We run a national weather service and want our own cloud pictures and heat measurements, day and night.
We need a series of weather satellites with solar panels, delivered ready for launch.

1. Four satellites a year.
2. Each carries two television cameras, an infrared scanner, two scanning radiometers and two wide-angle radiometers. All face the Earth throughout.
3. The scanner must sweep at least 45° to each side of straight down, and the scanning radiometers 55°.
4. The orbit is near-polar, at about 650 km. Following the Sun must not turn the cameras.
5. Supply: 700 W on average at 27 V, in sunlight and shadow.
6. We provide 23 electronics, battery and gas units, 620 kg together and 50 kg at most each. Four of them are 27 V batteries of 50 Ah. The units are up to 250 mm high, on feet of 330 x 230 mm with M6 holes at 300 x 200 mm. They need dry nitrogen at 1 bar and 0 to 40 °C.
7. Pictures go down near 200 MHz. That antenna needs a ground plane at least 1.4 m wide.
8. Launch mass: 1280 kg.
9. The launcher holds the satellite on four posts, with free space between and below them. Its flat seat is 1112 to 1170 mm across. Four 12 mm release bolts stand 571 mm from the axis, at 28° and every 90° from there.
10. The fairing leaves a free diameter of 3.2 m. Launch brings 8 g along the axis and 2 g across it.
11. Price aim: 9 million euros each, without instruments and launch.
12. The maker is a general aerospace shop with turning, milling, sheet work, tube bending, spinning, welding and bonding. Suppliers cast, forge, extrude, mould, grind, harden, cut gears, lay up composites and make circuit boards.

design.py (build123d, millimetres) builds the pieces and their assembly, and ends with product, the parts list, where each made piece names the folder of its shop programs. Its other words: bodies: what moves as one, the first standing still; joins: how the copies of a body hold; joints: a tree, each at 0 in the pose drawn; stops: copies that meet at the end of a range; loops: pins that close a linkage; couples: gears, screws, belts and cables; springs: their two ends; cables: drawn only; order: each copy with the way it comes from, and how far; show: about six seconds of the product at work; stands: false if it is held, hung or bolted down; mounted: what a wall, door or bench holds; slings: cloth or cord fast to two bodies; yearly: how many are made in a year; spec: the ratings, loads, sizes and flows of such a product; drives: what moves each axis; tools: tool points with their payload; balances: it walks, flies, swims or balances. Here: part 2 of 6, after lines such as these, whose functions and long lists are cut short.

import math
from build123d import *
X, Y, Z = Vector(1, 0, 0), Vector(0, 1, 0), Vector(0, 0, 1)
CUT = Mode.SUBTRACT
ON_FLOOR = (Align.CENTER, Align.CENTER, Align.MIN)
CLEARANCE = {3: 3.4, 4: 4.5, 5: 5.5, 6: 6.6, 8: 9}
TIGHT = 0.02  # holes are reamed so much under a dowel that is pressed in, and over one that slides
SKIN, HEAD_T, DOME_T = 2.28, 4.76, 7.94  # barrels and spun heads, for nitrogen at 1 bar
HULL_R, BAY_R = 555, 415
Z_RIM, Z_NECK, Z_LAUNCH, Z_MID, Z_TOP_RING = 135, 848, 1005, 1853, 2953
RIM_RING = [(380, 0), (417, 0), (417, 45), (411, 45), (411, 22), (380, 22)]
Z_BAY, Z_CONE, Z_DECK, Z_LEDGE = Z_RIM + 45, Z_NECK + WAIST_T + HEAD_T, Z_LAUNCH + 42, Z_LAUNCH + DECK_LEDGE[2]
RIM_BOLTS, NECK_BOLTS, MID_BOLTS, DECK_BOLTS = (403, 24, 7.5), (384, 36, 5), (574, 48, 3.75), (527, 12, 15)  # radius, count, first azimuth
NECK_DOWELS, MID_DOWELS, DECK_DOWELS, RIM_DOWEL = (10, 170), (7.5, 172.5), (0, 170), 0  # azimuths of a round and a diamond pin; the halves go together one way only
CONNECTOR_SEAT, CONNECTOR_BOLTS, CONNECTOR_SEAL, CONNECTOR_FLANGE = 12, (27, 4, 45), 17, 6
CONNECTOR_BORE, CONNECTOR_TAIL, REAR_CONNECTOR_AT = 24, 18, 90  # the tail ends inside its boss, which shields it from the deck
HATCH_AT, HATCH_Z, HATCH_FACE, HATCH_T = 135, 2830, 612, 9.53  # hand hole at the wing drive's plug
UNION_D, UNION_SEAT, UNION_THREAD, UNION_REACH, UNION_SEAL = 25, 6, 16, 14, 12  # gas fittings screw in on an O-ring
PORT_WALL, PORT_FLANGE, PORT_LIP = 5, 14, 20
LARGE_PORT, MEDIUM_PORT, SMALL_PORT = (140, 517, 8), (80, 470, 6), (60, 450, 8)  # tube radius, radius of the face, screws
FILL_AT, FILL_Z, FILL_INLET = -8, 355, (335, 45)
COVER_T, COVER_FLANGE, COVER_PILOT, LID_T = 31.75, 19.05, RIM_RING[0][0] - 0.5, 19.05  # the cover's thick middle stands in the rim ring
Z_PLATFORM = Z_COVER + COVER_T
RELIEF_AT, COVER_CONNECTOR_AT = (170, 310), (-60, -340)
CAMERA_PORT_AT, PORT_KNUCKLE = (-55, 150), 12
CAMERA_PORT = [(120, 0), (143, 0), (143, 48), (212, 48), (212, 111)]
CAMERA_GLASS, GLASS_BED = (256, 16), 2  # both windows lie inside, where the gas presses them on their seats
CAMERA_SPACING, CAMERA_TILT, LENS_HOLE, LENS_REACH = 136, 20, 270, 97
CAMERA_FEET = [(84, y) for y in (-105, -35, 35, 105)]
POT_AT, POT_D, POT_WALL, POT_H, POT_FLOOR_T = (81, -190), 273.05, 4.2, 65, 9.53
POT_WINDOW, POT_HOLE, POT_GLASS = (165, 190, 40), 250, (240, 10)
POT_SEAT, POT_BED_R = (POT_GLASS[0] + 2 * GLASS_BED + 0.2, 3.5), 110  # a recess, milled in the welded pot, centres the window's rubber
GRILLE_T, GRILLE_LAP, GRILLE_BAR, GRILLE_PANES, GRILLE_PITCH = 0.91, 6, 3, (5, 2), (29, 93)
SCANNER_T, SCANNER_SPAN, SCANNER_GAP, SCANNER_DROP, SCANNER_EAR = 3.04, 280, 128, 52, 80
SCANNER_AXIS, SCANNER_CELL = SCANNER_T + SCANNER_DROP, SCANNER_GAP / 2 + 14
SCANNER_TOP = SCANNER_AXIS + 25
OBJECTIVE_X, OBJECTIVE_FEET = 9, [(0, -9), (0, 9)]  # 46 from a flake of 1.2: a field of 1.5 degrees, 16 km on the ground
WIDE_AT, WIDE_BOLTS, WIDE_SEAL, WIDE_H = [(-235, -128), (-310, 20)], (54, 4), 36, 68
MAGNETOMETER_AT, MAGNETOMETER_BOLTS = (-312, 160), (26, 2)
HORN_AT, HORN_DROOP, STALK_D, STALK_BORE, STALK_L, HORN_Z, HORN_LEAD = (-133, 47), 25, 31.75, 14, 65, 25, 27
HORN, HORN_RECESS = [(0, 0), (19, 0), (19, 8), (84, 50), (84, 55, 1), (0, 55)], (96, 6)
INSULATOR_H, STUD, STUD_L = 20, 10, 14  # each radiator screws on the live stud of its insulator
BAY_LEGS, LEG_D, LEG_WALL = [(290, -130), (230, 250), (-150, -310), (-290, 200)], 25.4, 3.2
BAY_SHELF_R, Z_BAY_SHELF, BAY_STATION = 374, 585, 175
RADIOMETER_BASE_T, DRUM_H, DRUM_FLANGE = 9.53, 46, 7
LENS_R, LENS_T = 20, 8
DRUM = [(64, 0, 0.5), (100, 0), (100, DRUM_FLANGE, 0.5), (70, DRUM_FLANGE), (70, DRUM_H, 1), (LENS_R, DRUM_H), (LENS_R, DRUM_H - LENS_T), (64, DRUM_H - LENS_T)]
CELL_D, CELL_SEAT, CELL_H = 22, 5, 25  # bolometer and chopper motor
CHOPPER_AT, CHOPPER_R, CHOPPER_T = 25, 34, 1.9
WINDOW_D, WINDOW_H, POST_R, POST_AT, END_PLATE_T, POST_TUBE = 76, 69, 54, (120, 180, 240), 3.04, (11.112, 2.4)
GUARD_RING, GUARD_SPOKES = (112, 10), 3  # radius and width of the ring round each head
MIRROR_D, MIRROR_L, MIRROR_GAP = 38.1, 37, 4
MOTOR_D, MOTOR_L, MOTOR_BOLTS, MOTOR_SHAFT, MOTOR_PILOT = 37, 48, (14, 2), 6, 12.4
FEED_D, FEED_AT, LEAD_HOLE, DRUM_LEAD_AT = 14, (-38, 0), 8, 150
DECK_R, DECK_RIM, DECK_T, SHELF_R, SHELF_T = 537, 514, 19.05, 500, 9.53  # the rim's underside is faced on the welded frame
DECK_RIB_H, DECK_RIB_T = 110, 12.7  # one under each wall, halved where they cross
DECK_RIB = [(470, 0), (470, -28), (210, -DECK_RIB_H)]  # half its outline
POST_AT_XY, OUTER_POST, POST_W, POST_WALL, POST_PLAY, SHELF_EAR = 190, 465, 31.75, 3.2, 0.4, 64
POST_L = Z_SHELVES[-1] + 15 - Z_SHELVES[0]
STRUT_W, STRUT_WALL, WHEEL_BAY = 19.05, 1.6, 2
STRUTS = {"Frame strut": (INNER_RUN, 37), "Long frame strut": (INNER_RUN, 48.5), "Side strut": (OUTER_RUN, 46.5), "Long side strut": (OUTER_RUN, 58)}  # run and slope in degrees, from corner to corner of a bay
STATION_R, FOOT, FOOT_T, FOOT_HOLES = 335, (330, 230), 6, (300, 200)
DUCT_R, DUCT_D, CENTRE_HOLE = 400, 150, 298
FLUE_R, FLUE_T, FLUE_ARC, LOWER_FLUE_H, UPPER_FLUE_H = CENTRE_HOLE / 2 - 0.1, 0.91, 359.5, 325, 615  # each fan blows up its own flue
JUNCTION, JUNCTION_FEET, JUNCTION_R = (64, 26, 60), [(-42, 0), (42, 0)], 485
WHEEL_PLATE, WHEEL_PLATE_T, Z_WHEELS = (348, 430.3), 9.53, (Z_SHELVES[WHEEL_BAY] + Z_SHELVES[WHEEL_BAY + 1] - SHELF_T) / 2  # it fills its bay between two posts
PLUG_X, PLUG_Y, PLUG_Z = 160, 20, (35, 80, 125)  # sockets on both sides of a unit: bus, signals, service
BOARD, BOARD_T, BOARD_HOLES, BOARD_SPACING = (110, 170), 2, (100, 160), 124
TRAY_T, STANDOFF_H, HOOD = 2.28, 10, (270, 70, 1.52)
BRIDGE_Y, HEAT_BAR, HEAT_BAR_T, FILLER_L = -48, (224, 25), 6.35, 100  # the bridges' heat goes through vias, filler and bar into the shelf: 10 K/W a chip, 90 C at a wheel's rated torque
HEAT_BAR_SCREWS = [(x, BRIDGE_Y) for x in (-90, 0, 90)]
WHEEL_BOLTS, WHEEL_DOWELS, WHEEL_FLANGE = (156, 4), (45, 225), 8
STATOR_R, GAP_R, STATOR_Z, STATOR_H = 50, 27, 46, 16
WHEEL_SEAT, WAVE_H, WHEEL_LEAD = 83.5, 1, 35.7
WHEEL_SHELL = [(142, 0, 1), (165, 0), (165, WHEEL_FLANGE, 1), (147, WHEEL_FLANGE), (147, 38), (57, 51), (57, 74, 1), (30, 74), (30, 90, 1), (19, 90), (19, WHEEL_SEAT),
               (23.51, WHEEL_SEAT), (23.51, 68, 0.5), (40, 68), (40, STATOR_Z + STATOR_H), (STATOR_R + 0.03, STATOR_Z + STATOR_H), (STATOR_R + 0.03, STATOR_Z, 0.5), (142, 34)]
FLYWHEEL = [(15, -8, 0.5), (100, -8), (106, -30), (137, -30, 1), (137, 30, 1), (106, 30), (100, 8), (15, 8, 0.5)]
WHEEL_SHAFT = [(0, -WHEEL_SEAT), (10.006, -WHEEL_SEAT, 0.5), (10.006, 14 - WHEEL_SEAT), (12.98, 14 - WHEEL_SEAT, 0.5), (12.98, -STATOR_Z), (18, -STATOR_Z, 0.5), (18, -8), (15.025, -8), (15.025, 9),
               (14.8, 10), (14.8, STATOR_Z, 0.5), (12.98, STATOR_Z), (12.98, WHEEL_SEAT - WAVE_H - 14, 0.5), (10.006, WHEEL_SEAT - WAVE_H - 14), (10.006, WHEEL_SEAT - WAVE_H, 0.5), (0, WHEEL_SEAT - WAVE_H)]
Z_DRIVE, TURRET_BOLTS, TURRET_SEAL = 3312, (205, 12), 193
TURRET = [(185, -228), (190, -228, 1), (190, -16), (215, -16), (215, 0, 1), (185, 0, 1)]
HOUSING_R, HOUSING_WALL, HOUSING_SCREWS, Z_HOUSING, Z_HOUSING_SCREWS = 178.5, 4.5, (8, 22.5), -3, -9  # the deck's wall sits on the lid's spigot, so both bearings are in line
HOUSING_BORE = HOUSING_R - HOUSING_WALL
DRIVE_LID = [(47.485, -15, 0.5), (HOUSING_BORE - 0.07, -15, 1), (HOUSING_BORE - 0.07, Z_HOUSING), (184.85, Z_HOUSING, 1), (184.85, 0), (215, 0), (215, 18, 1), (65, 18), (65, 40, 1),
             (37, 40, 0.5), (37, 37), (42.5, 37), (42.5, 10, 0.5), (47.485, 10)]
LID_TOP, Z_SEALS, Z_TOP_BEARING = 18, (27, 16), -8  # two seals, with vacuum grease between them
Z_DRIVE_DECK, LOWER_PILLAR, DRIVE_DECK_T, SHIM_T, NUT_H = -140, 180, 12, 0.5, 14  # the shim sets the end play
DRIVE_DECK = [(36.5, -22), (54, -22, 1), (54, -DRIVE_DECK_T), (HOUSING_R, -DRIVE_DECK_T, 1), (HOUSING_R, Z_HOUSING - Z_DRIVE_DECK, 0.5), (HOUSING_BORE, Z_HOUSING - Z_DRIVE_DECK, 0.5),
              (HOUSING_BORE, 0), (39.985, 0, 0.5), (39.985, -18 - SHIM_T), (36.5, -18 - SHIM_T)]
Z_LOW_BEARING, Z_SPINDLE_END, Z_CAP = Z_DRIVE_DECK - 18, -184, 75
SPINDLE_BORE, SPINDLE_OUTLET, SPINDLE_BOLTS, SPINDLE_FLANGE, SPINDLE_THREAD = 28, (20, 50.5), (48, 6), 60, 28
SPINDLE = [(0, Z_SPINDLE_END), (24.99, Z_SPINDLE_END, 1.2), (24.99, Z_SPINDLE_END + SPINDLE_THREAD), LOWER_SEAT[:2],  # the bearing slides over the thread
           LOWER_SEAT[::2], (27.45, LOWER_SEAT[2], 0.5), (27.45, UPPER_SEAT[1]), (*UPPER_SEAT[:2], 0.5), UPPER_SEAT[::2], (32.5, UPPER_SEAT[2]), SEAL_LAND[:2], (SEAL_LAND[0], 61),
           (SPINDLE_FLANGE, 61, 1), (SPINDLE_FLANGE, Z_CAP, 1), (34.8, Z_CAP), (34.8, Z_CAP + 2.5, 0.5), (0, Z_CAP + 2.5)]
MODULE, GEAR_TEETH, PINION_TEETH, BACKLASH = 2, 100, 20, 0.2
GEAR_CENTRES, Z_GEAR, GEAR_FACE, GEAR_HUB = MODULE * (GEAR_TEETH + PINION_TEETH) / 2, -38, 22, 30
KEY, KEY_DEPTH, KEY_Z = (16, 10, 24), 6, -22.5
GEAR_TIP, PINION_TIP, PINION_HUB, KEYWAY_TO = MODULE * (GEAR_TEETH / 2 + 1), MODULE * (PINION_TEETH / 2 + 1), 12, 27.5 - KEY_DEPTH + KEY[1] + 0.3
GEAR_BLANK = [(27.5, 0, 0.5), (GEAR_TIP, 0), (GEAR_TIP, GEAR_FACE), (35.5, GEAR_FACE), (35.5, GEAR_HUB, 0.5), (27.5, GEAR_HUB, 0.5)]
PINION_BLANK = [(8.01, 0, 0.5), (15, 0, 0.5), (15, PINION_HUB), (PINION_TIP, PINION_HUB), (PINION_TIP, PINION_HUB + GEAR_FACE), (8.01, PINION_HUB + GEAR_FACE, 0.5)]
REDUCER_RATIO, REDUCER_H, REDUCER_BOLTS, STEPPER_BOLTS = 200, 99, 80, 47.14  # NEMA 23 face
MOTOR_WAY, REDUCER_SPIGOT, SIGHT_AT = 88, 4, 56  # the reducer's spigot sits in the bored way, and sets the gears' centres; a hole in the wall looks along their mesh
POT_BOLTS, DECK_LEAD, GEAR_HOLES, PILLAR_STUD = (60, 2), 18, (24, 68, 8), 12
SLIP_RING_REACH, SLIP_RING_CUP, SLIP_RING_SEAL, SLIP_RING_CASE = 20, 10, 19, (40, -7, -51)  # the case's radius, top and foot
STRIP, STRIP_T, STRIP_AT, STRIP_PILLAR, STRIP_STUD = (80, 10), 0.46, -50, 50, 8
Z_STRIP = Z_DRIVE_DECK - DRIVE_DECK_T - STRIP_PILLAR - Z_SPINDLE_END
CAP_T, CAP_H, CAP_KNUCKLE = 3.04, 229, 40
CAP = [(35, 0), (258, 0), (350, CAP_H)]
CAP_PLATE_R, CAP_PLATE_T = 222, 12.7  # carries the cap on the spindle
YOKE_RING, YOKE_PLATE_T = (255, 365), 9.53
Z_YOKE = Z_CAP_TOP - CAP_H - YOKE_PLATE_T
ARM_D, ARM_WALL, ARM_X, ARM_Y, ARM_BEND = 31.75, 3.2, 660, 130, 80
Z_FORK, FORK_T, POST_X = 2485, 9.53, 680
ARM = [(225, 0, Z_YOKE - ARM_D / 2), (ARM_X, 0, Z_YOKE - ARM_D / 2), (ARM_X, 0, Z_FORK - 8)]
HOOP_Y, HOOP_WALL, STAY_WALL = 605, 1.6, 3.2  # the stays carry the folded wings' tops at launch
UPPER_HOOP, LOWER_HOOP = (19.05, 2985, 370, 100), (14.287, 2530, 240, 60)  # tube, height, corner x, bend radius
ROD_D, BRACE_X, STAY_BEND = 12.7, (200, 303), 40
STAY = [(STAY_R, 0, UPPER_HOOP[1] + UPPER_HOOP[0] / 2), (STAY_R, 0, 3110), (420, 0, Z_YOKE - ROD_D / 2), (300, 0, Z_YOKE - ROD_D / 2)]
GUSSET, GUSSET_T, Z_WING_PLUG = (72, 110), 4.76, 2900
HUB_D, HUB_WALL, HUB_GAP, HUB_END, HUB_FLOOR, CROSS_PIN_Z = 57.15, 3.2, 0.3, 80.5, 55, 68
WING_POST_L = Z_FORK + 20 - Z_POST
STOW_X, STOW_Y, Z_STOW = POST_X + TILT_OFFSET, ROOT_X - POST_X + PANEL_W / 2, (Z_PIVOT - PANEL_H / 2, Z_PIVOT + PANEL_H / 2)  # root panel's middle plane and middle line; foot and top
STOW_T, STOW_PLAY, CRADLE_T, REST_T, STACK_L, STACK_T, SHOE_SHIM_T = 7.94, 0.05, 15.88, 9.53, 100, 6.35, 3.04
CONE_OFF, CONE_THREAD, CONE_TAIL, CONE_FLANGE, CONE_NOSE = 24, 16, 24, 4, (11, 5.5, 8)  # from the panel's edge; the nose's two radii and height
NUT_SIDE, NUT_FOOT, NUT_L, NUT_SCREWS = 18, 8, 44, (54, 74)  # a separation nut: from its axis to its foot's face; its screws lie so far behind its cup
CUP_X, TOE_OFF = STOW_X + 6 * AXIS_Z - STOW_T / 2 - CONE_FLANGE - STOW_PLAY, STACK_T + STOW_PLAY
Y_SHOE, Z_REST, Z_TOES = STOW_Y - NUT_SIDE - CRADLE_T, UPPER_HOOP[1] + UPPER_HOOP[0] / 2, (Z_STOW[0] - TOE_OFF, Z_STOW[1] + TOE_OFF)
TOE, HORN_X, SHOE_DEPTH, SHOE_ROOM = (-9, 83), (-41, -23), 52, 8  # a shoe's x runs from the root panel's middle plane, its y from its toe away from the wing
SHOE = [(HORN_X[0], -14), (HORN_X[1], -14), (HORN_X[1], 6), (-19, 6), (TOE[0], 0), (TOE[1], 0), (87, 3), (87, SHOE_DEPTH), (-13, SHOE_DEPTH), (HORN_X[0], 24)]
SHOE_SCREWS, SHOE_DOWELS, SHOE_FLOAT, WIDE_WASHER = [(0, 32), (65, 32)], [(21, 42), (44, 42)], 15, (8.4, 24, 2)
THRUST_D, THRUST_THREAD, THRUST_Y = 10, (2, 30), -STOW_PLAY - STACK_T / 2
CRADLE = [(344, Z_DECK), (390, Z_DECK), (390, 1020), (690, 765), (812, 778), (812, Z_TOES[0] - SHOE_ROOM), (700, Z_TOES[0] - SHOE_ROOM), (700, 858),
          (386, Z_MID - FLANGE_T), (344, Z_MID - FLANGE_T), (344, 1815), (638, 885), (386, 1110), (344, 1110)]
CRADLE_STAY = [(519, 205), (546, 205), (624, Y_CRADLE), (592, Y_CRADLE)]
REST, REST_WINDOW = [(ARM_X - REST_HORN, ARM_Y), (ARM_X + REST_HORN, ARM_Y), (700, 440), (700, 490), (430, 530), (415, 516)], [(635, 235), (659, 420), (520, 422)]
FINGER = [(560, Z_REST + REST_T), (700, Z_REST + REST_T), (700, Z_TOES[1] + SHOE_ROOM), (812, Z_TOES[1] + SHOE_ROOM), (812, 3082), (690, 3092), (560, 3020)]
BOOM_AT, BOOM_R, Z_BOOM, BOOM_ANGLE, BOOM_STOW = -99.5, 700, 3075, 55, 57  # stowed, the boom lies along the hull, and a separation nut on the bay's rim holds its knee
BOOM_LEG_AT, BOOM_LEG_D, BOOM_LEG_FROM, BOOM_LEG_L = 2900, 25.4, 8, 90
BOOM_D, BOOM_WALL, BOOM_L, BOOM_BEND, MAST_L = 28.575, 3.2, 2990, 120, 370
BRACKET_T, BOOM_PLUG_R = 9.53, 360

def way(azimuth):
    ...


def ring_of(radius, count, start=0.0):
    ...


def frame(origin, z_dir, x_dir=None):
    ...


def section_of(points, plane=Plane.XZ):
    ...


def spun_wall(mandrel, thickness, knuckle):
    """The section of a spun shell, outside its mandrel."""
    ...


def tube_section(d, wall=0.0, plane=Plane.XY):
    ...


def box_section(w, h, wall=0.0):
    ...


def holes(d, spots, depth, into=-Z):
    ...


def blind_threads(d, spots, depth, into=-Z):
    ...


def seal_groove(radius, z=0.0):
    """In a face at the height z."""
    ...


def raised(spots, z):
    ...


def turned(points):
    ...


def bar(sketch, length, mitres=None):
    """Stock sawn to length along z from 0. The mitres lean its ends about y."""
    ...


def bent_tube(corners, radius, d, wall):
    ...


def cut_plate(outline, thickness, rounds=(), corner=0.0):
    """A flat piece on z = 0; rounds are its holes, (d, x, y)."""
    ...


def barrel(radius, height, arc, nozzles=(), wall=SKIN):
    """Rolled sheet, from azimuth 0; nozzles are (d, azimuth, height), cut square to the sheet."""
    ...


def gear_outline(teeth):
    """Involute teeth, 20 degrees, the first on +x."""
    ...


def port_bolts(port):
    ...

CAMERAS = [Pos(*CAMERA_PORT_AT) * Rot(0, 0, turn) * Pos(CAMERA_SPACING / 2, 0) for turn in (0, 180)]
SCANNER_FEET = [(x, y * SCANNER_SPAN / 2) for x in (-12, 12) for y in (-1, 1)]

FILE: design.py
def make_bottom_cover():
    with BuildPart() as part:
        revolve(section_of([(0, 0), (BAY_R, 0), (BAY_R, COVER_FLANGE), (COVER_PILOT, COVER_FLANGE), (COVER_PILOT, COVER_T, 1), (0, COVER_T)]), Axis.Z)
        holes(CLEARANCE[6], ring_of(*RIM_BOLTS), COVER_T, Z)
        holes(6 + TIGHT, [way(RIM_DOWEL) * RIM_BOLTS[0]], COVER_T, Z)
        holes(CONNECTOR_BORE, [COVER_CONNECTOR_AT], COVER_T, Z)
        blind_threads(4, [Vector(COVER_CONNECTOR_AT) + p for p in ring_of(*CONNECTOR_BOLTS)], 8, Z)
        holes(LENS_HOLE, [CAMERA_PORT_AT], COVER_T, Z)
        holes(UNION_THREAD, [FILL_INLET, RELIEF_AT], COVER_T, Z)
        holes(POT_HOLE, [POT_AT], COVER_T, Z)
        holes(40, WIDE_AT, COVER_T, Z)
        holes(15, [MAGNETOMETER_AT], COVER_T, Z)
        blind_threads(6, raised([(camera * Pos(*foot)).position for camera in CAMERAS for foot in CAMERA_FEET] + [Vector(POT_AT) + foot for foot in SCANNER_FEET], COVER_T), 10)
        blind_threads(6, [Vector(at) + p for at in WIDE_AT for p in ring_of(*WIDE_BOLTS, 45)] + [Vector(MAGNETOMETER_AT) + p for p in ring_of(*MAGNETOMETER_BOLTS, 90)], 10, Z)
    return part.part


def make_camera_port():
    with BuildPart() as part:
        revolve(spun_wall(CAMERA_PORT, HEAD_T, PORT_KNUCKLE), Axis.Z)
    return part.part


def make_camera_window():
    return bar(tube_section(CAMERA_GLASS[0]), CAMERA_GLASS[1])


def glazing_rubber(r, seat):
    return turned([(seat, 0), (r + GLASS_BED, 0), (r + GLASS_BED, 10), (r, 10), (r, GLASS_BED), (seat, GLASS_BED)])


def make_window_rubber():
    return glazing_rubber(CAMERA_GLASS[0] / 2, CAMERA_PORT[0][0])


def make_scanner_rubber():
    return glazing_rubber(POT_GLASS[0] / 2, POT_BED_R)


def make_camera():
    with BuildPart() as part:
        with Locations((16, 0)):
            Box(162, 240, FOOT_T, align=ON_FLOOR)
        Box(126, 150, 70, align=ON_FLOOR)
        with Locations(Pos(0, 0, -8) * Rot(CAMERA_TILT, 0, 0)):
            with Locations(Z * -LENS_REACH):
                Cylinder(38, LENS_REACH + 78, align=ON_FLOOR)
            with Locations(Z * 50):
                Box(124, 140, 250, align=ON_FLOOR)
            with Locations(Z * 300):
                Cylinder(16, 20, align=ON_FLOOR)
        holes(CLEARANCE[6], CAMERA_FEET, FOOT_T, Z)
    return part.part


def make_scanner_pot():
    return bar(tube_section(POT_D, POT_WALL), POT_H)


def make_scanner_floor():
    with BuildPart() as part:
        with BuildSketch():
            Circle(POT_D / 2)
            RectangleRounded(*POT_WINDOW, mode=CUT)
        extrude(amount=POT_FLOOR_T)
        holes(POT_SEAT[0], [Z * POT_FLOOR_T], POT_SEAT[1])
    return part.part


def make_scanner_grille():
    with BuildPart() as part:
        with BuildSketch():
            RectangleRounded(*(size + 2 * GRILLE_LAP for size in POT_WINDOW[:2]), POT_WINDOW[2] - GRILLE_LAP)
            with GridLocations(*GRILLE_PITCH, *GRILLE_PANES):
                RectangleRounded(*(pitch - GRILLE_BAR for pitch in GRILLE_PITCH), 8, mode=CUT)
        extrude(amount=GRILLE_T)
    return part.part


def make_scanner_window():
    return bar(tube_section(POT_GLASS[0]), POT_GLASS[1])


def make_scanner_bridge():
    """A cross of sheet; its short arms are bent up from the face z = 0."""
    t, half, top = SCANNER_T, SCANNER_GAP / 2, SCANNER_TOP
    with BuildPart() as part:
        with BuildSketch(Plane.XZ):
            RectangleRounded(2 * (half + t), 2 * top, 2 * t, align=(Align.CENTER, Align.MIN))
            with Locations((0, t)):
                RectangleRounded(2 * half, 2 * top, t, align=(Align.CENTER, Align.MIN), mode=CUT)
        extrude(amount=SCANNER_EAR / 2, both=True)
        split(bisect_by=Plane.XY.offset(top), keep=Keep.BOTTOM)
        Box(SCANNER_EAR, SCANNER_SPAN + 20, t, align=ON_FLOOR)
        holes(CLEARANCE[6], SCANNER_FEET, t, Z)
        holes(CLEARANCE[4], [Vector(foot) + X * OBJECTIVE_X for foot in OBJECTIVE_FEET], t, Z)
        holes(MOTOR_PILOT, [Z * SCANNER_AXIS], SCANNER_GAP, -X)
        holes(CLEARANCE[3], [Z * (SCANNER_AXIS + p.X) for p in ring_of(*MOTOR_BOLTS)], SCANNER_GAP, -X)
        holes(CELL_D + 0.2, [(0, y, SCANNER_AXIS) for y in (0, CHOPPER_AT)], SCANNER_GAP, X)
    return part.part


def lens_cell(radius, half):
    """A convex lens in its ring, about z = 0."""
    with BuildPart() as part:
        extrude(tube_section(2 * radius, 3), half, both=True)
        with BuildSketch(Plane.XZ):
            with BuildLine():
                ThreePointArc((0, half - 0.5), (radius / 2, half - 1.2), (radius - 2, 1))
                ThreePointArc((0, 0.5 - half), (radius / 2, 1.2 - half), (radius - 2, -1))
                Line((0, half - 0.5), (0, 0.5 - half))
                Line((radius - 2, 1), (radius - 2, -1))
            make_face()
        revolve(axis=Axis.Z)
    return part.part


def make_scanner_objective():
    with BuildPart() as part:
        Box(14, 30, SCANNER_DROP - 19, align=ON_FLOOR)
        with Locations(frame(Z * SCANNER_DROP, X)):
            Cylinder(21, 14, mode=CUT)
            add(lens_cell(22, 8))
        holes(4, OBJECTIVE_FEET, 12, Z)
    return part.part


def make_radiometer_lens():
    with BuildPart() as part:
        add(lens_cell(LENS_R - 0.05, LENS_T / 2))
        extrude(tube_section(2 * LENS_R + 4, 4, Plane.XY.offset(LENS_T / 2)), 1.5)
    return part.part


def make_wide_radiometer():
    with BuildPart() as part:
        revolve(section_of([(0, -30), (19, -30), (19, 0), (65, 0), (65, 8), (42, 8), (42, 44, 3), (34, 44), (34, WIDE_H), (0, WIDE_H)]), Axis.Z)
        seal_groove(WIDE_SEAL)
        holes(CLEARANCE[6], ring_of(*WIDE_BOLTS, 45), 8, Z)
    return part.part


def make_radiometer_dome():
    with BuildPart() as part:
        Sphere(28)
        Sphere(25, mode=CUT)
        split(bisect_by=Plane.XY)
    return part.part


def make_magnetometer():
    with BuildPart() as part:
        revolve(section_of([(0, -24), (7.2, -24), (7.2, 0), (33, 0), (33, 8), (14, 8), (14, 40), (19, 44), (19, 84, 6), (0, 84)]), Axis.Z)
        seal_groove(UNION_SEAL)
        holes(CLEARANCE[6], ring_of(*MAGNETOMETER_BOLTS, 90), 8, Z)
    return part.part


def make_horn_stalk():
    with BuildPart() as part:
        add(bar(tube_section(STALK_D, (STALK_D - STALK_BORE) / 2), STALK_L, (HORN_DROOP, 0)))
        holes(UNION_THREAD, [Z * STALK_L], UNION_REACH + 4)
    return part.part


def make_rim_antenna():
    with BuildPart() as part:
        revolve(section_of(HORN), Axis.Z)
        holes(HORN_RECESS[0], [Z * HORN[-1][1]], HORN_RECESS[1])
        blind_threads(STUD, [(0, 0)], STUD_L + 3, Z)
    return part.part


def make_bay_leg():
    return bar(tube_section(LEG_D, LEG_WALL), Z_BAY_SHELF - SHELF_T - Z_PLATFORM)


def station_holes(radius, azimuth):
    return [(Rot(0, 0, azimuth - 90) * Pos(a * FOOT_HOLES[0] / 2, radius + b * FOOT_HOLES[1] / 2)).position for a in (-1, 1) for b in (-1, 1)]


def make_bay_shelf():
    with BuildPart() as part:
        with BuildSketch():
            Circle(BAY_SHELF_R)
            Circle(45, mode=CUT)
            with PolarLocations(275, 2):
                RectangleRounded(130, 170, 40, mode=CUT)
        extrude(amount=SHELF_T)
        holes(6, station_holes(BAY_STATION, 90) + station_holes(BAY_STATION, 270), SHELF_T, Z)
    return part.part


def make_radiometer_base():
    with BuildPart() as part:
        extrude(tube_section(2 * (MEDIUM_PORT[0] + PORT_LIP)), RADIOMETER_BASE_T)
        holes(CLEARANCE[6], port_bolts(MEDIUM_PORT), RADIOMETER_BASE_T, Z)
        holes(CELL_D + 0.1, raised([(0, 0), (CHOPPER_AT, 0)], RADIOMETER_BASE_T), CELL_SEAT)
        holes(FEED_D + 0.1, [FEED_AT], RADIOMETER_BASE_T, Z)
    return part.part


def make_radiometer_drum():
    with BuildPart() as part:
        revolve(section_of(DRUM), Axis.Z)
        holes(CLEARANCE[6], port_bolts(MEDIUM_PORT), DRUM_FLANGE, Z)
        holes(5, [way(at) * POST_R + Z * DRUM_H for at in POST_AT], 8)
        holes(LEAD_HOLE, [way(DRUM_LEAD_AT) * POST_R + Z * DRUM_H], 8)
    return part.part


def make_radiometer_post():
    return bar(tube_section(*POST_TUBE), WINDOW_H)


def make_radiometer_plate():
    with BuildPart() as part:
        with BuildSketch():
            Circle(WINDOW_D / 2 + 4)
            for at in POST_AT:
                with Locations(Rot(0, 0, at) * Pos(POST_R - 12, 0)):
                    SlotCenterToCenter(24, 22)
            add(tube_section(2 * GUARD_RING[0], GUARD_RING[1]))
            with PolarLocations(0, GUARD_SPOKES):
                Rectangle(GUARD_RING[0] - 2, GUARD_RING[1], align=(Align.MIN, Align.CENTER))
        extrude(amount=END_PLATE_T)
        holes(CLEARANCE[5], [way(at) * POST_R for at in POST_AT], END_PLATE_T, Z)
        holes(CLEARANCE[3], ring_of(*MOTOR_BOLTS), END_PLATE_T, Z)
        holes(MOTOR_PILOT, [(0, 0)], END_PLATE_T, Z)
    return part.part


def make_radiometer_window():
    return bar(tube_section(WINDOW_D, 3), WINDOW_H - 0.5)


def make_chopper():
    with BuildPart() as part:
        with BuildSketch():
            for lobe in range(3):
                add(section_of([(0, 0), *(tuple(way(120 * lobe + a) * 2 * CHOPPER_R)[:2] for a in (-30, 30))], Plane.XY))
            Circle(CHOPPER_R, mode=Mode.INTERSECT)
            Circle(12)
            Circle(1.49, mode=CUT)
        extrude(amount=CHOPPER_T, dir=Z)
    return part.part


def make_scan_mirror():
    with BuildPart() as part:
        add(bar(tube_section(MIRROR_D), MIRROR_L, (0, -45)))
        holes(MOTOR_SHAFT + 0.02, [(0, 0)], 18, Z)
        holes(4, [Z * 8], MIRROR_D, -X)
    return part.part


def make_scan_motor():
    with BuildPart() as part:
        revolve(section_of([(0, -MOTOR_L), (MOTOR_D / 2, -MOTOR_L, 2), (MOTOR_D / 2, 0), (6, 0), (6, 3), (3.03, 3), (3.03, -14), (0, -14)]), Axis.Z)
        holes(3, ring_of(*MOTOR_BOLTS), 8)
    return part.part


def make_scan_motor_shaft():
    with BuildPart() as part:
        revolve(section_of([(0, -14), (MOTOR_SHAFT / 2, -14), (MOTOR_SHAFT / 2, 22, 0.5), (0, 22)]), Axis.Z)
        with Locations((-4.5, 0, 8)):
            Box(4, 8, 20, align=ON_FLOOR, mode=CUT)
    return part.part


def make_chopper_motor():
    return turned([(0, 0), (CELL_D / 2, 0, 0.5), (CELL_D / 2, CELL_H, 0.5), (1.53, CELL_H), (1.53, 8), (0, 8)])


def make_chopper_motor_shaft():
    return turned([(0, 8), (1.5, 8), (1.5, CELL_H + 6, 0.3), (0, CELL_H + 6)])


def make_bolometer():
    return turned([(0, 0), (CELL_D / 2, 0, 0.5), (CELL_D / 2, CELL_H, 0.5), (7, CELL_H), (7, CELL_H - 2), (0, CELL_H - 2)])


def make_feedthrough():
    return turned([(0, -12), (10, -12), (10, 0), (FEED_D / 2, 0), (FEED_D / 2, 12, 0.5), (0, 12)])


# Inner frame and the units on it

def shelf(radius, thickness):
    with BuildPart() as part:
        with BuildSketch():
            Circle(radius)
            Circle(CENTRE_HOLE / 2, mode=CUT)
            with PolarLocations(DUCT_R, 4, 45):
                Circle(DUCT_D / 2, mode=CUT)
            with PolarLocations(STATION_R, 4):
                RectangleRounded(150, 230, 40, mode=CUT)
        extrude(amount=thickness)
        holes(6, [p for at in range(0, 360, 90) for p in station_holes(STATION_R, at)], thickness, Z)
        holes(8, ring_of(*WHEEL_BOLTS), thickness, Z)
    return part.part


def make_deck():
    with BuildPart() as part:
        add(shelf(DECK_R, DECK_T))
        extrude(tube_section(2 * DECK_R, DECK_R - DECK_RIM), Z_LEDGE - Z_DECK, mode=CUT)
        holes(CLEARANCE[8], ring_of(*DECK_BOLTS), DECK_T, Z)
        holes(10 + TIGHT, [way(at) * DECK_BOLTS[0] for at in DECK_DOWELS], DECK_T, Z)
    return part.part


def halved_rib(slots_at):
    with BuildPart() as part:
        add(cut_plate([*DECK_RIB, *((-x, y) for x, y in DECK_RIB[::-1])], DECK_RIB_T))
        with Locations((0, slots_at)), GridLocations(2 * POST_AT_XY, 0, 2, 1):
            Box(DECK_RIB_T + POST_PLAY, DECK_RIB_H, DECK_RIB_T, align=ON_FLOOR, mode=CUT)
    return part.part


def make_deck_rib():
    return halved_rib(-DECK_RIB_H)


def make_cross_rib():
    return halved_rib(0)


def make_shelf():
    with BuildPart() as part:
        add(shelf(SHELF_R, SHELF_T))
        with PolarLocations(OUTER_POST, 4), GridLocations(0, 2 * POST_AT_XY, 1, 2):
            with Locations(X * POST_W / 2):
                Box(SHELF_EAR, SHELF_EAR, SHELF_T, align=(Align.MAX, Align.CENTER, Align.MIN))
            Box(POST_W, POST_W + POST_PLAY, SHELF_T, align=ON_FLOOR, mode=CUT)  # an open notch: the post is laid against its floor
        with GridLocations(2 * POST_AT_XY, 2 * POST_AT_XY, 2, 2):
            Box(POST_W + POST_PLAY, POST_W + POST_PLAY, SHELF_T, align=ON_FLOOR, mode=CUT)
        holes(6, [way(HATCH_AT) * JUNCTION_R + way(HATCH_AT - 90) * x for x, _ in JUNCTION_FEET], SHELF_T, Z)
    return part.part


def make_lower_flue():
    return barrel(FLUE_R, LOWER_FLUE_H, FLUE_ARC, wall=FLUE_T)


def make_upper_flue():
    return barrel(FLUE_R, UPPER_FLUE_H, FLUE_ARC, wall=FLUE_T)


def make_junction_plug():
    """A socket on its foot, with the plug on top."""
    w, d, h = JUNCTION
    with BuildPart() as part:
        Box(2 * JUNCTION_FEET[1][0] + 16, d, FOOT_T, align=ON_FLOOR)
        Box(w, d, h - 22, align=ON_FLOOR)
        Box(w - 4, d - 4, h, align=ON_FLOOR)
        holes(CLEARANCE[6], JUNCTION_FEET, FOOT_T, Z)
    return part.part


def make_frame_post():
    return bar(box_section(POST_W, POST_W, POST_WALL), POST_L)


def strut_length(piece):
    run, rise = STRUTS[piece]
    return run / math.cos(math.radians(rise))


def mitred_strut(piece):
    return bar(box_section(STRUT_W, STRUT_W, STRUT_WALL), strut_length(piece), (STRUTS[piece][1],) * 2)


def make_frame_strut():
    return mitred_strut("Frame strut")


def make_long_frame_strut():
    return mitred_strut("Long frame strut")


def make_side_strut():
    return mitred_strut("Side strut")


def make_long_side_strut():
    return mitred_strut("Long side strut")


def make_wheel_plate():
    w, h = WHEEL_PLATE[0] / 2, WHEEL_PLATE[1] / 2
    return cut_plate([(-w, -h), (w, -h), (w, h), (-w, h)], WHEEL_PLATE_T, [(CENTRE_HOLE, 0, 0), *((8, p.X, p.Y) for p in ring_of(*WHEEL_BOLTS, 45))], 10)


def unit_foot():
    """The foot and the six sockets that all units share."""
    with BuildPart() as part:
        Box(*FOOT, FOOT_T, align=ON_FLOOR)
        holes(CLEARANCE[6], station_holes(0, 90), FOOT_T, Z)
        for side in (-1, 1):
            with Locations((side * 128, PLUG_Y)):
                Box(24, 56, PLUG_Z[-1] + 24, align=ON_FLOOR)
            with Locations(*(frame((side * PLUG_X, PLUG_Y, z), X * -side) for z in PLUG_Z)):
                Cylinder(14, 24, align=ON_FLOOR)
    return part.part


def cased_unit(depth, height, ribs=0):
    with BuildPart() as part:
        add(unit_foot())
        extrude(box_section(260, depth), height - 10)
        with Locations(Z * (height - 10)):
            Box(268, depth + 8, 6, align=ON_FLOOR)
        if ribs:
            with Locations(Z * (height - 4)), GridLocations(240 / ribs, 0, ribs, 1):
                Box(6, depth - 10, 4, align=ON_FLOOR)
    return part.part


def make_battery():
    return cased_unit(220, 250, 8)


def make_radio():
    return cased_unit(210, 220, 12)


def make_electronics_unit():
    return cased_unit(210, 200)


def make_tape_recorder():
    with BuildPart() as part:
        add(cased_unit(220, 200))
        with Locations(Z * 196), GridLocations(128, 0, 2, 1):
            Cylinder(58, 34, align=ON_FLOOR)
    return part.part


def make_gyro_unit():
    with BuildPart() as part:
        add(unit_foot())
        extrude(box_section(260, 90), 130)
        revolve(section_of([(0, 0), (110, 0), (110, 150), (114, 150), (114, 160), (106, 160), (106, 220, 30), (0, 220)]), Axis.Z)
    return part.part


def make_rotary_converter():
    with BuildPart() as part:
        add(unit_foot())
        extrude(box_section(200, 150), 80)
        with Locations(frame(Z * 125, X)):
            Cylinder(105, 200)
            Cylinder(80, 250)
    return part.part


def make_gas_bottle():
    with BuildPart() as part:
        add(unit_foot())
        Cylinder(80, 60, align=ON_FLOOR)
        with Locations(Z * 128):
            Sphere(119)
            Cylinder(122, 16)
    return part.part


def make_magnetic_torquer():
    with BuildPart() as part:
        with GridLocations(FOOT_HOLES[0], 0, 2, 1):
            with Locations((0, -26)):
                Box(26, 76, FOOT_T, align=ON_FLOOR)
            with Locations((0, -42)):
                Box(26, 44, 36, align=ON_FLOOR)
        with Locations(frame((0, -46, 42), X)):
            Cylinder(30, 400)
            Cylinder(14, 460)
        holes(CLEARANCE[6], ring_of(FOOT_HOLES[0] / 2, 2), FOOT_T, Z)
    return part.part


def make_fan_housing():
    with BuildPart() as part:
        revolve(section_of([(135, 0), (168, 0), (168, 8), (139, 8), (139, 130), (135, 130)]), Axis.Z)
        revolve(section_of([(0, 0), (45, 0), (45, 80), (6.03, 80), (6.03, 40), (0, 40)]), Axis.Z)
        with PolarLocations(90, 3):
            Box(94, 5, 40, align=ON_FLOOR)
        holes(CLEARANCE[8], ring_of(*WHEEL_BOLTS), 8, Z)
    return part.part


def make_fan_impeller():
    with BuildPart() as part:
        revolve(section_of([(0, 40), (6, 40), (6, 82), (45, 82), (45, 122, 8), (0, 122)]), Axis.Z)
        with Locations(*(Rot(0, 0, 72 * k) * Pos(85, 0, 100) * Rot(30, 0, 0) for k in range(5))):
            Box(90, 50, 2)
    return part.part


BOARD_SPOTS = [Vector(side * BOARD_SPACING / 2, 0) for side in (-1, 1)]
BOARD_SCREWS = [Vector(a * BOARD_HOLES[0] / 2, b * BOARD_HOLES[1] / 2) for a in (-1, 1) for b in (-1, 1)]


def make_driver_tray():
    w, h = FOOT[0] / 2, FOOT[1] / 2
    rounds = [*((CLEARANCE[6], p.X, p.Y) for p in station_holes(0, 90)), *((4.2, (a + b).X, (a + b).Y) for a in BOARD_SPOTS for b in BOARD_SCREWS), *((CLEARANCE[4], *p) for p in HEAT_BAR_SCREWS)]
    return cut_plate([(-w, -h), (w, -h), (w, h), (-w, h)], TRAY_T, rounds, 6)


def make_heat_bar():
    w, h = HEAT_BAR[0] / 2, HEAT_BAR[1] / 2
    return cut_plate([(-w, -h), (w, -h), (w, h), (-w, h)], HEAT_BAR_T, [(4, x, 0) for x, _ in HEAT_BAR_SCREWS], 3)


def make_gap_filler():
    return bar(box_section(FILLER_L, HEAT_BAR[1]), STANDOFF_H - TRAY_T - HEAT_BAR_T)

def make_driver_hood():
    """A hat of sheet over the boards, open at both ends for air and cables."""
    w, h, t = HOOD
    with BuildPart() as part:
        with BuildSketch(Plane.XZ) as sketch:
            half = [(FOOT[0] / 2, 0), (FOOT[0] / 2, t), (w / 2, t), (w / 2, h)], [(w / 2 - t, h - t), (w / 2 - t, 0)]
            Polygon(*half[0], *((-x, z) for x, z in half[0][::-1]), *((-x, z) for x, z in half[1][::-1]), *half[1], align=None)
            for x, z, radius in ((w / 2, t, t), (w / 2, h, 2 * t), (w / 2 - t, h - t, t), (w / 2 - t, 0, 2 * t)):
                fillet([v for v in sketch.vertices() if math.dist((abs(v.X), v.Y), (x, z)) < 0.01], radius)
        extrude(amount=FOOT[1] / 2, both=True)
        holes(CLEARANCE[6], station_holes(0, 90), t, Z)
    return part.part


def make_driver_board():
    w, h = BOARD[0] / 2, BOARD[1] / 2
    return cut_plate([(-w, -h), (w, -h), (w, h), (-w, h)], BOARD_T, [(3.2, p.X, p.Y) for p in BOARD_SCREWS])


# Flywheels

def make_wheel_shell():
    with BuildPart() as part:
        revolve(section_of(WHEEL_SHELL), Axis.Z)
        holes(CLEARANCE[8], ring_of(*WHEEL_BOLTS), WHEEL_FLANGE, Z)
        holes(6 - TIGHT, [way(at) * WHEEL_BOLTS[0] for at in WHEEL_DOWELS], WHEEL_FLANGE, Z)
        holes(LEAD_HOLE, [Y * WHEEL_LEAD + Z * 74], 6)
    return part.part


def make_flywheel():
    return turned(FLYWHEEL)


def make_drive_flywheel():
    """Of aluminium: it takes up only the wings' 6 N m s."""
    return turned(FLYWHEEL)


def make_wheel_shaft():
    return turned(WHEEL_SHAFT)


def make_ring(bore, outside, width, edge=0.3):
    return turned([(bore / 2, 0, edge), (outside / 2, 0, edge), (outside / 2, width, edge), (bore / 2, width, edge)])


def make_stator():
    return make_ring(2 * GAP_R + 0.6, 2 * STATOR_R, STATOR_H)


def make_rotor():
    return make_ring(26, 2 * GAP_R - 0.6, STATOR_H)


# Wing drive

def make_drive_turret():
    with BuildPart() as part:
        revolve(section_of(TURRET), Axis.Z)
        seal_groove(TURRET_SEAL)
        holes(6, ring_of(*TURRET_BOLTS), 16)
    return part.part


def make_drive_lid():
    with BuildPart() as part:
        revolve(section_of(DRIVE_LID), Axis.Z)
        holes(CLEARANCE[6], ring_of(*TURRET_BOLTS), LID_TOP, Z)
        for out in ring_of(1, *HOUSING_SCREWS):
            blind_threads(5, [out * HOUSING_BORE + Z * Z_HOUSING_SCREWS], 10, -out)
    return part.part


def square_of(side):
    return ring_of(side / math.sqrt(2), 4, 45)


def make_drive_deck():
    with BuildPart() as part:
        revolve(section_of(DRIVE_DECK), Axis.Z)
        for out in ring_of(1, *HOUSING_SCREWS):
            holes(CLEARANCE[5], [out * HOUSING_R + Z * (Z_HOUSING_SCREWS - Z_DRIVE_DECK)], 2 * HOUSING_WALL, -out)
        holes(8, ring_of(*WHEEL_BOLTS, 45), DRIVE_DECK_T)
        holes(MOTOR_WAY, [X * GEAR_CENTRES], DRIVE_DECK_T)
        holes(DECK_LEAD, [X * -GEAR_CENTRES], DRIVE_DECK_T)
        holes(DECK_LEAD, [way(SIGHT_AT) * HOUSING_R + Z * (Z_GEAR + GEAR_FACE / 2 - Z_DRIVE_DECK)], 2 * HOUSING_WALL, -way(SIGHT_AT))
        holes(5, [X * GEAR_CENTRES + p for p in square_of(REDUCER_BOLTS)] + ring_of(*POT_BOLTS, 90), DRIVE_DECK_T)
        holes(4, [(-STRIP[0], STRIP_AT)], DRIVE_DECK_T)
    return part.part


def make_drive_spindle():
    with BuildPart() as part:
        revolve(section_of(SPINDLE), Axis.Z)
        holes(SPINDLE_BORE, [Z * Z_SPINDLE_END], 300, Z)
        holes(SPINDLE_OUTLET[0], [(-40, 0, SPINDLE_OUTLET[1])], 80, X)
        holes(8, raised(ring_of(*SPINDLE_BOLTS, 30), Z_CAP), 14)
        holes(6 - TIGHT, [X * SPINDLE_BOLTS[0] + Z * Z_CAP], 14)
        with BuildSketch(Plane(origin=(0, 27.5 - KEY_DEPTH, KEY_Z), x_dir=Z, z_dir=Y)):
            SlotOverall(KEY[2], KEY[0])
        extrude(amount=KEY[1], mode=CUT)
    return part.part


def make_key():
    with BuildPart() as part:
        with BuildSketch():
            SlotOverall(KEY[2], KEY[0])
        extrude(amount=KEY[1])
    return part.part


def make_drive_gear():
    with BuildPart() as part:
        revolve(section_of([(27.5, 0, 0.5), (90, 0), (90, GEAR_FACE), *GEAR_BLANK[3:]]), Axis.Z)
        Box(KEYWAY_TO, KEY[0] + 0.04, GEAR_HUB, align=(Align.MIN, Align.CENTER, Align.MIN), mode=CUT)
        holes(GEAR_HOLES[0], ring_of(*GEAR_HOLES[1:]), GEAR_FACE, Z)
        extrude(Face(gear_outline(GEAR_TEETH), [Wire.make_circle(85)]), GEAR_FACE, dir=Z, clean=False)
    return part.part


def make_drive_pinion():
    with BuildPart() as part:
        revolve(section_of([*PINION_BLANK[:2], (15, PINION_HUB + GEAR_FACE), PINION_BLANK[-1]]), Axis.Z)
        holes(5 - TIGHT, [(-20, 0, PINION_HUB / 2)], 40, X)
        extrude(Pos(Z * PINION_HUB) * Face(gear_outline(PINION_TEETH), [Wire.make_circle(12)]), GEAR_FACE, dir=Z)
    return part.part


def make_spindle_sleeve():
    return make_ring(50.2, 58, Z_GEAR - Z_LOW_BEARING - 16, 0.5)


def make_lock_nut():
    with BuildPart() as part:
        revolve(section_of([(25, 0), (35, 0, 1), (35, NUT_H, 5), (25, NUT_H)]), Axis.Z)
        with PolarLocations(35, 4):
            Box(5, 6, NUT_H, align=ON_FLOOR, mode=CUT)
    return part.part


def pillar(d, length, stud):
    with BuildPart() as part:
        with BuildSketch():
            RegularPolygon(7 * d / 8, 6, major_radius=False)
        extrude(amount=-length)
        Cylinder(d / 2, stud, align=ON_FLOOR)
        holes(d, [Z * -length], 2.5 * d, Z)
    return part.part


def make_lower_pillar():
    return pillar(8, LOWER_PILLAR, PILLAR_STUD)


def make_strip_pillar():
    return pillar(4, STRIP_PILLAR, STRIP_STUD)


def make_torque_strip():
    with BuildPart() as part:
        with BuildSketch():
            with Locations((-STRIP[0] / 2, 0)):
                SlotCenterToCenter(*STRIP)
        extrude(amount=STRIP_T)
        holes(CLEARANCE[4], [(0, 0), (-STRIP[0], 0)], STRIP_T, Z)
    return part.part


def make_reducer_case():
    with BuildPart() as part:
        with BuildSketch():
            RectangleRounded(96, 96, 12)
        extrude(amount=12)
        revolve(section_of([(0, 0), (32, 0), (32, REDUCER_H - 12, 3), (0, REDUCER_H - 12)]), Axis.Z)
        revolve(section_of([(40.3, 0), (40.3, -REDUCER_SPIGOT), (MOTOR_WAY / 2 - TIGHT, -REDUCER_SPIGOT, 1), (MOTOR_WAY / 2 - TIGHT, 0)]), Axis.Z)
        holes(16.06, [(0, 0)], REDUCER_H, Z)
        holes(38.2, [(0, 0)], 2, Z)
        holes(CLEARANCE[5], square_of(REDUCER_BOLTS), 12, Z)
        holes(5, square_of(STEPPER_BOLTS), 10, Z)
    return part.part


def make_reducer_input():
    return turned([(3.175, 4), (8, 4), (8, 50), (0, 50), (0, 24), (3.175, 24)])


def make_reducer_output():
    with BuildPart() as part:
        revolve(section_of([(0, 50.5), (8, 50.5), (8, Z_GEAR + GEAR_FACE - Z_DRIVE_DECK, 0.5), (0, Z_GEAR + GEAR_FACE - Z_DRIVE_DECK)]), Axis.Z)
        holes(5 - TIGHT, [(-10, 0, Z_GEAR - PINION_HUB / 2 - Z_DRIVE_DECK)], 20, X)
    return part.part


def make_stepper_stator():
    with BuildPart() as part:
        with Locations(Z * -5):
            Box(56.4, 56.4, 5, align=ON_FLOOR)
        revolve(section_of([(0, -56), (28, -56, 2), (28, 0), (19.05, 0), (19.05, 1.6), (0, 1.6)]), Axis.Z)
        holes(6.41, [Z * 2], 50)
        holes(CLEARANCE[5], square_of(STEPPER_BOLTS), 5)
    return part.part


def make_stepper_rotor():
    return turned([(0, -48), (3.175, -48), (3.175, 22, 0.4), (0, 22)])


def make_potentiometer_case():
    with BuildPart() as part:
        revolve(section_of([(40.5, 0), (66, 0), (66, 5), (53, 5), (53, 26, 1), (40.5, 26)]), Axis.Z)
        holes(CLEARANCE[5], ring_of(*POT_BOLTS, 90), 5, Z)
    return part.part


def make_slip_ring_case():
    r, top, foot = SLIP_RING_CASE
    with BuildPart() as part:
        revolve(section_of([(20.05, top), (r, top, 1), (r, foot, 3), (0, foot), (0, foot + 6), (20.05, foot + 6)]), Axis.Z)
        with BuildSketch(Plane.XY.offset(Z_STRIP)):
            with Locations((0, STRIP_AT + 8)):
                SlotCenterToCenter(16, 12, rotation=90)
        extrude(amount=top - Z_STRIP)
        holes(4, [(0, STRIP_AT, top)], top - Z_STRIP)
    return part.part


def make_slip_ring_rotor():
    """From the spindle's end face; its stub guards the leads, and stands free in the bore."""
    r, (_, top, foot) = SPINDLE_BORE / 2 - 0.5, SLIP_RING_CASE
    with BuildPart() as part:
        with BuildSketch(Plane.XY.offset(top + 1)):
            RegularPolygon(30, 6, major_radius=False)
        extrude(amount=SLIP_RING_CUP - top - 1)
        holes(50, [(0, 0)], SLIP_RING_CUP, Z)
        revolve(section_of([(0, foot + 6), (20, foot + 6), (20, 0), (r, 0), (r, SLIP_RING_REACH, 1), (0, SLIP_RING_REACH)]), Axis.Z)
        seal_groove(SLIP_RING_SEAL)
    return part.part


def make_sun_sensor():
    with BuildPart() as part:
        revolve(section_of([(0, 0), (60, 0), (60, 6), (38, 6), (38, 70), (41, 70), (41, 78), (36, 78), (36, 120, 16), (0, 120)]), Axis.Z)
        holes(CLEARANCE[8], ring_of(*SPINDLE_BOLTS, 30), 6, Z)
    return part.part


# Yoke

def make_cap():
    with BuildPart() as part:
        revolve(spun_wall(CAP, CAP_T, CAP_KNUCKLE), Axis.Z)
        holes(CLEARANCE[8], [*ring_of(*SPINDLE_BOLTS, 30), X * SPINDLE_BOLTS[0]], CAP_T)
    return part.part


def make_cap_plate():
    with BuildPart() as part:
        extrude(tube_section(2 * CAP_PLATE_R, CAP_PLATE_R - CAP[0][0]), CAP_PLATE_T)
        holes(CLEARANCE[8], ring_of(*SPINDLE_BOLTS, 30), CAP_PLATE_T, Z)
        holes(6 + TIGHT, [X * SPINDLE_BOLTS[0]], CAP_PLATE_T, Z)
    return part.part


def make_yoke_ring():
    return bar(tube_section(2 * YOKE_RING[1], YOKE_RING[1] - YOKE_RING[0]), YOKE_PLATE_T)


def make_yoke_arm():
    return bent_tube(ARM, ARM_BEND, ARM_D, ARM_WALL)


def hoop_corners(hoop):
    """From one front arm round to the other."""
    arm, corner = Vector(ARM_X, -ARM_Y), Vector(hoop[2], -HOOP_Y)
    start = arm + (corner - arm).normalized() * ARM_D / 2
    return [(side * p.X, p.Y, 0) for side, p in ((1, start), (1, corner), (-1, corner), (-1, start))]


def make_upper_hoop():
    return bent_tube(hoop_corners(UPPER_HOOP), UPPER_HOOP[3], UPPER_HOOP[0], HOOP_WALL)


def make_lower_hoop():
    return bent_tube(hoop_corners(LOWER_HOOP), LOWER_HOOP[3], LOWER_HOOP[0], HOOP_WALL)


def make_arm_link():
    return bar(tube_section(UPPER_HOOP[0], HOOP_WALL), 2 * ARM_Y - ARM_D)


BRACE_FOOT = Vector(BRACE_X[0], -HOOP_Y, LOWER_HOOP[1])
BRACE_RUN = Vector(BRACE_X[1], -HOOP_Y, UPPER_HOOP[1]) - BRACE_FOOT
BRACE_NOTCH = X.rotate(Axis.Y, -BRACE_RUN.get_angle(Z))


def make_hoop_brace():
    """Its ends are notched to the hoops."""
    with BuildPart() as part:
        extrude(tube_section(ROD_D, HOOP_WALL), BRACE_RUN.length, dir=Z)
        for z, hoop in ((0, LOWER_HOOP), (BRACE_RUN.length, UPPER_HOOP)):
            holes(hoop[0], [Z * z - BRACE_NOTCH * 15], 30, BRACE_NOTCH)
    return part.part


def make_hoop_stay():
    return bent_tube(STAY, STAY_BEND, ROD_D, STAY_WALL)


def make_fork_plate():
    arm = ARM_X - POST_X
    outline = [(arm - 26, -ARM_Y - 26), (arm + 26, -ARM_Y - 26), (42, -40), (42, 40), (arm + 26, ARM_Y + 26), (arm - 26, ARM_Y + 26)]
    return cut_plate(outline, FORK_T, [(HUB_D + 0.4, 0, 0), (ARM_D + 0.4, arm, ARM_Y), (ARM_D + 0.4, arm, -ARM_Y)], 14)


def make_fork_gusset():
    return cut_plate([(0, 0), (0, -GUSSET[1]), (8, -GUSSET[1]), (GUSSET[0], -8), (GUSSET[0], 0)], GUSSET_T)


def make_wing_post():
    return bar(tube_section(HUB_D, HUB_WALL), WING_POST_L)


def make_wing_plug():
    with BuildPart() as part:
        with Locations((22, 0)):
            Box(44, 44, 60)
        Cylinder(ARM_D / 2 + 0.05, 60, mode=CUT)
        with Locations(frame(X * 44, X)):
            Cylinder(24, 40, align=ON_FLOOR)
            Cylinder(10, 66, align=ON_FLOOR)
    return part.part


def make_boom_bracket():
    """Its x is the radius, its y the height above the boom's pivot."""
    top, foot = Z_YOKE - Z_BOOM, UPPER_HOOP[1] + UPPER_HOOP[0] / 2 - Z_BOOM
    outline = [(240, top), (240, top - 30), (585, -5), (600, foot), (665, foot), (BOOM_R + 45, -30), (BOOM_R + 45, 30), (BOOM_R + 10, 55), (560, top)]
    return cut_plate(outline, BRACKET_T, [(26, 440, top - 32), (36, 520, top - 40), (44, 610, top - 62), *((6, BOOM_PLUG_R + x, top - 16) for x, _ in JUNCTION_FEET)], 6)


# Launch hold-downs

def shoe_holes(end):
    """In the plate that carries a shoe: under the folded wing's foot (0) or over its top (1)."""
    return [(d, STOW_X + x, Z_TOES[end] + (2 * end - 1) * y) for d, spots in ((SHOE_FLOAT, SHOE_SCREWS), (8 - TIGHT, SHOE_DOWELS)) for x, y in spots]


def make_wing_shoe():
    with BuildPart() as part:
        extrude(section_of(SHOE, Plane.XY), CRADLE_T, dir=Z)
        holes(6, [(CUP_X - STOW_X - back, CONE_OFF - TOE_OFF) for back in NUT_SCREWS], CRADLE_T, Z)
        holes(8, SHOE_SCREWS, CRADLE_T, Z)
        holes(8 - TIGHT, SHOE_DOWELS, CRADLE_T, Z)
        holes(THRUST_D, [(HORN_X[0], THRUST_Y, CRADLE_T / 2)], HORN_X[1] - HORN_X[0], X)
    return part.part


def make_shoe_shim():
    """The fitter takes the gauge that the gap asks for; this is the middle one."""
    return cut_plate([(-13, SHOE_ROOM), (TOE[1], SHOE_ROOM), (TOE[1], SHOE_DEPTH), (-13, SHOE_DEPTH)], SHOE_SHIM_T, [(CLEARANCE[8], *spot) for spot in SHOE_SCREWS + SHOE_DOWELS], 3)


def make_thrust_screw():
    """From its pad, as that stands when the disc springs in its head are pressed."""
    start, end = THRUST_THREAD
    with BuildPart() as part:
        revolve(section_of([(0, 0), (3.5, 0, 0.5), (3.5, start), (THRUST_D / 2, start, 0.7), (THRUST_D / 2, end), (9.5, end), (9.5, end + 18, 1), (0, end + 18)]), Axis.Z)
        with BuildSketch(Plane.XY.offset(end + 18)):
            RegularPolygon(3, 6, major_radius=False)
        extrude(amount=-5, mode=CUT)
    return part.part


def make_wide_washer():
    return make_ring(*WIDE_WASHER, 0.2)


def make_wing_cradle():
    """Its x is the satellite's, its y the height."""
    return cut_plate(CRADLE, CRADLE_T, shoe_holes(0))


def make_cradle_stay():
    return cut_plate(CRADLE_STAY, REST_T)


def make_wing_rest():
    with BuildPart() as part:
        add(cut_plate(REST, REST_T, [(ARM_D + 0.4, ARM_X, ARM_Y)], 6))
        add(cut_plate(REST_WINDOW, REST_T, corner=12), mode=CUT)
    return part.part


def make_rest_finger():
    return cut_plate(FINGER, CRADLE_T, shoe_holes(1))


def make_boom_seat():
    """Its x is the radius, its y the height."""
    root, z = math.sqrt(RIM_RING[1][0] ** 2 - NUT_SIDE ** 2), Z_RIM + 3
    spots = [point(BOOM_NUT, 0, 0, -back) for back in NUT_SCREWS]
    return cut_plate([(root, z), (440, z), (470, 165), (470, 196), (root, 196)], CRADLE_T, [(6, spot.dot(way(BOOM_AT)), spot.Z) for spot in spots])


def make_boom_leg():
    """From the boom's axis; its foot is notched to the tube."""
    with BuildPart() as part:
        extrude(tube_section(BOOM_LEG_D, plane=Plane.XY.offset(BOOM_LEG_FROM)), BOOM_LEG_L - BOOM_LEG_FROM)
        holes(BOOM_D, [X * -BOOM_D], 2 * BOOM_D, X)
        blind_threads(CONE_THREAD, [Z * BOOM_LEG_L], CONE_TAIL + 4)
    return part.part
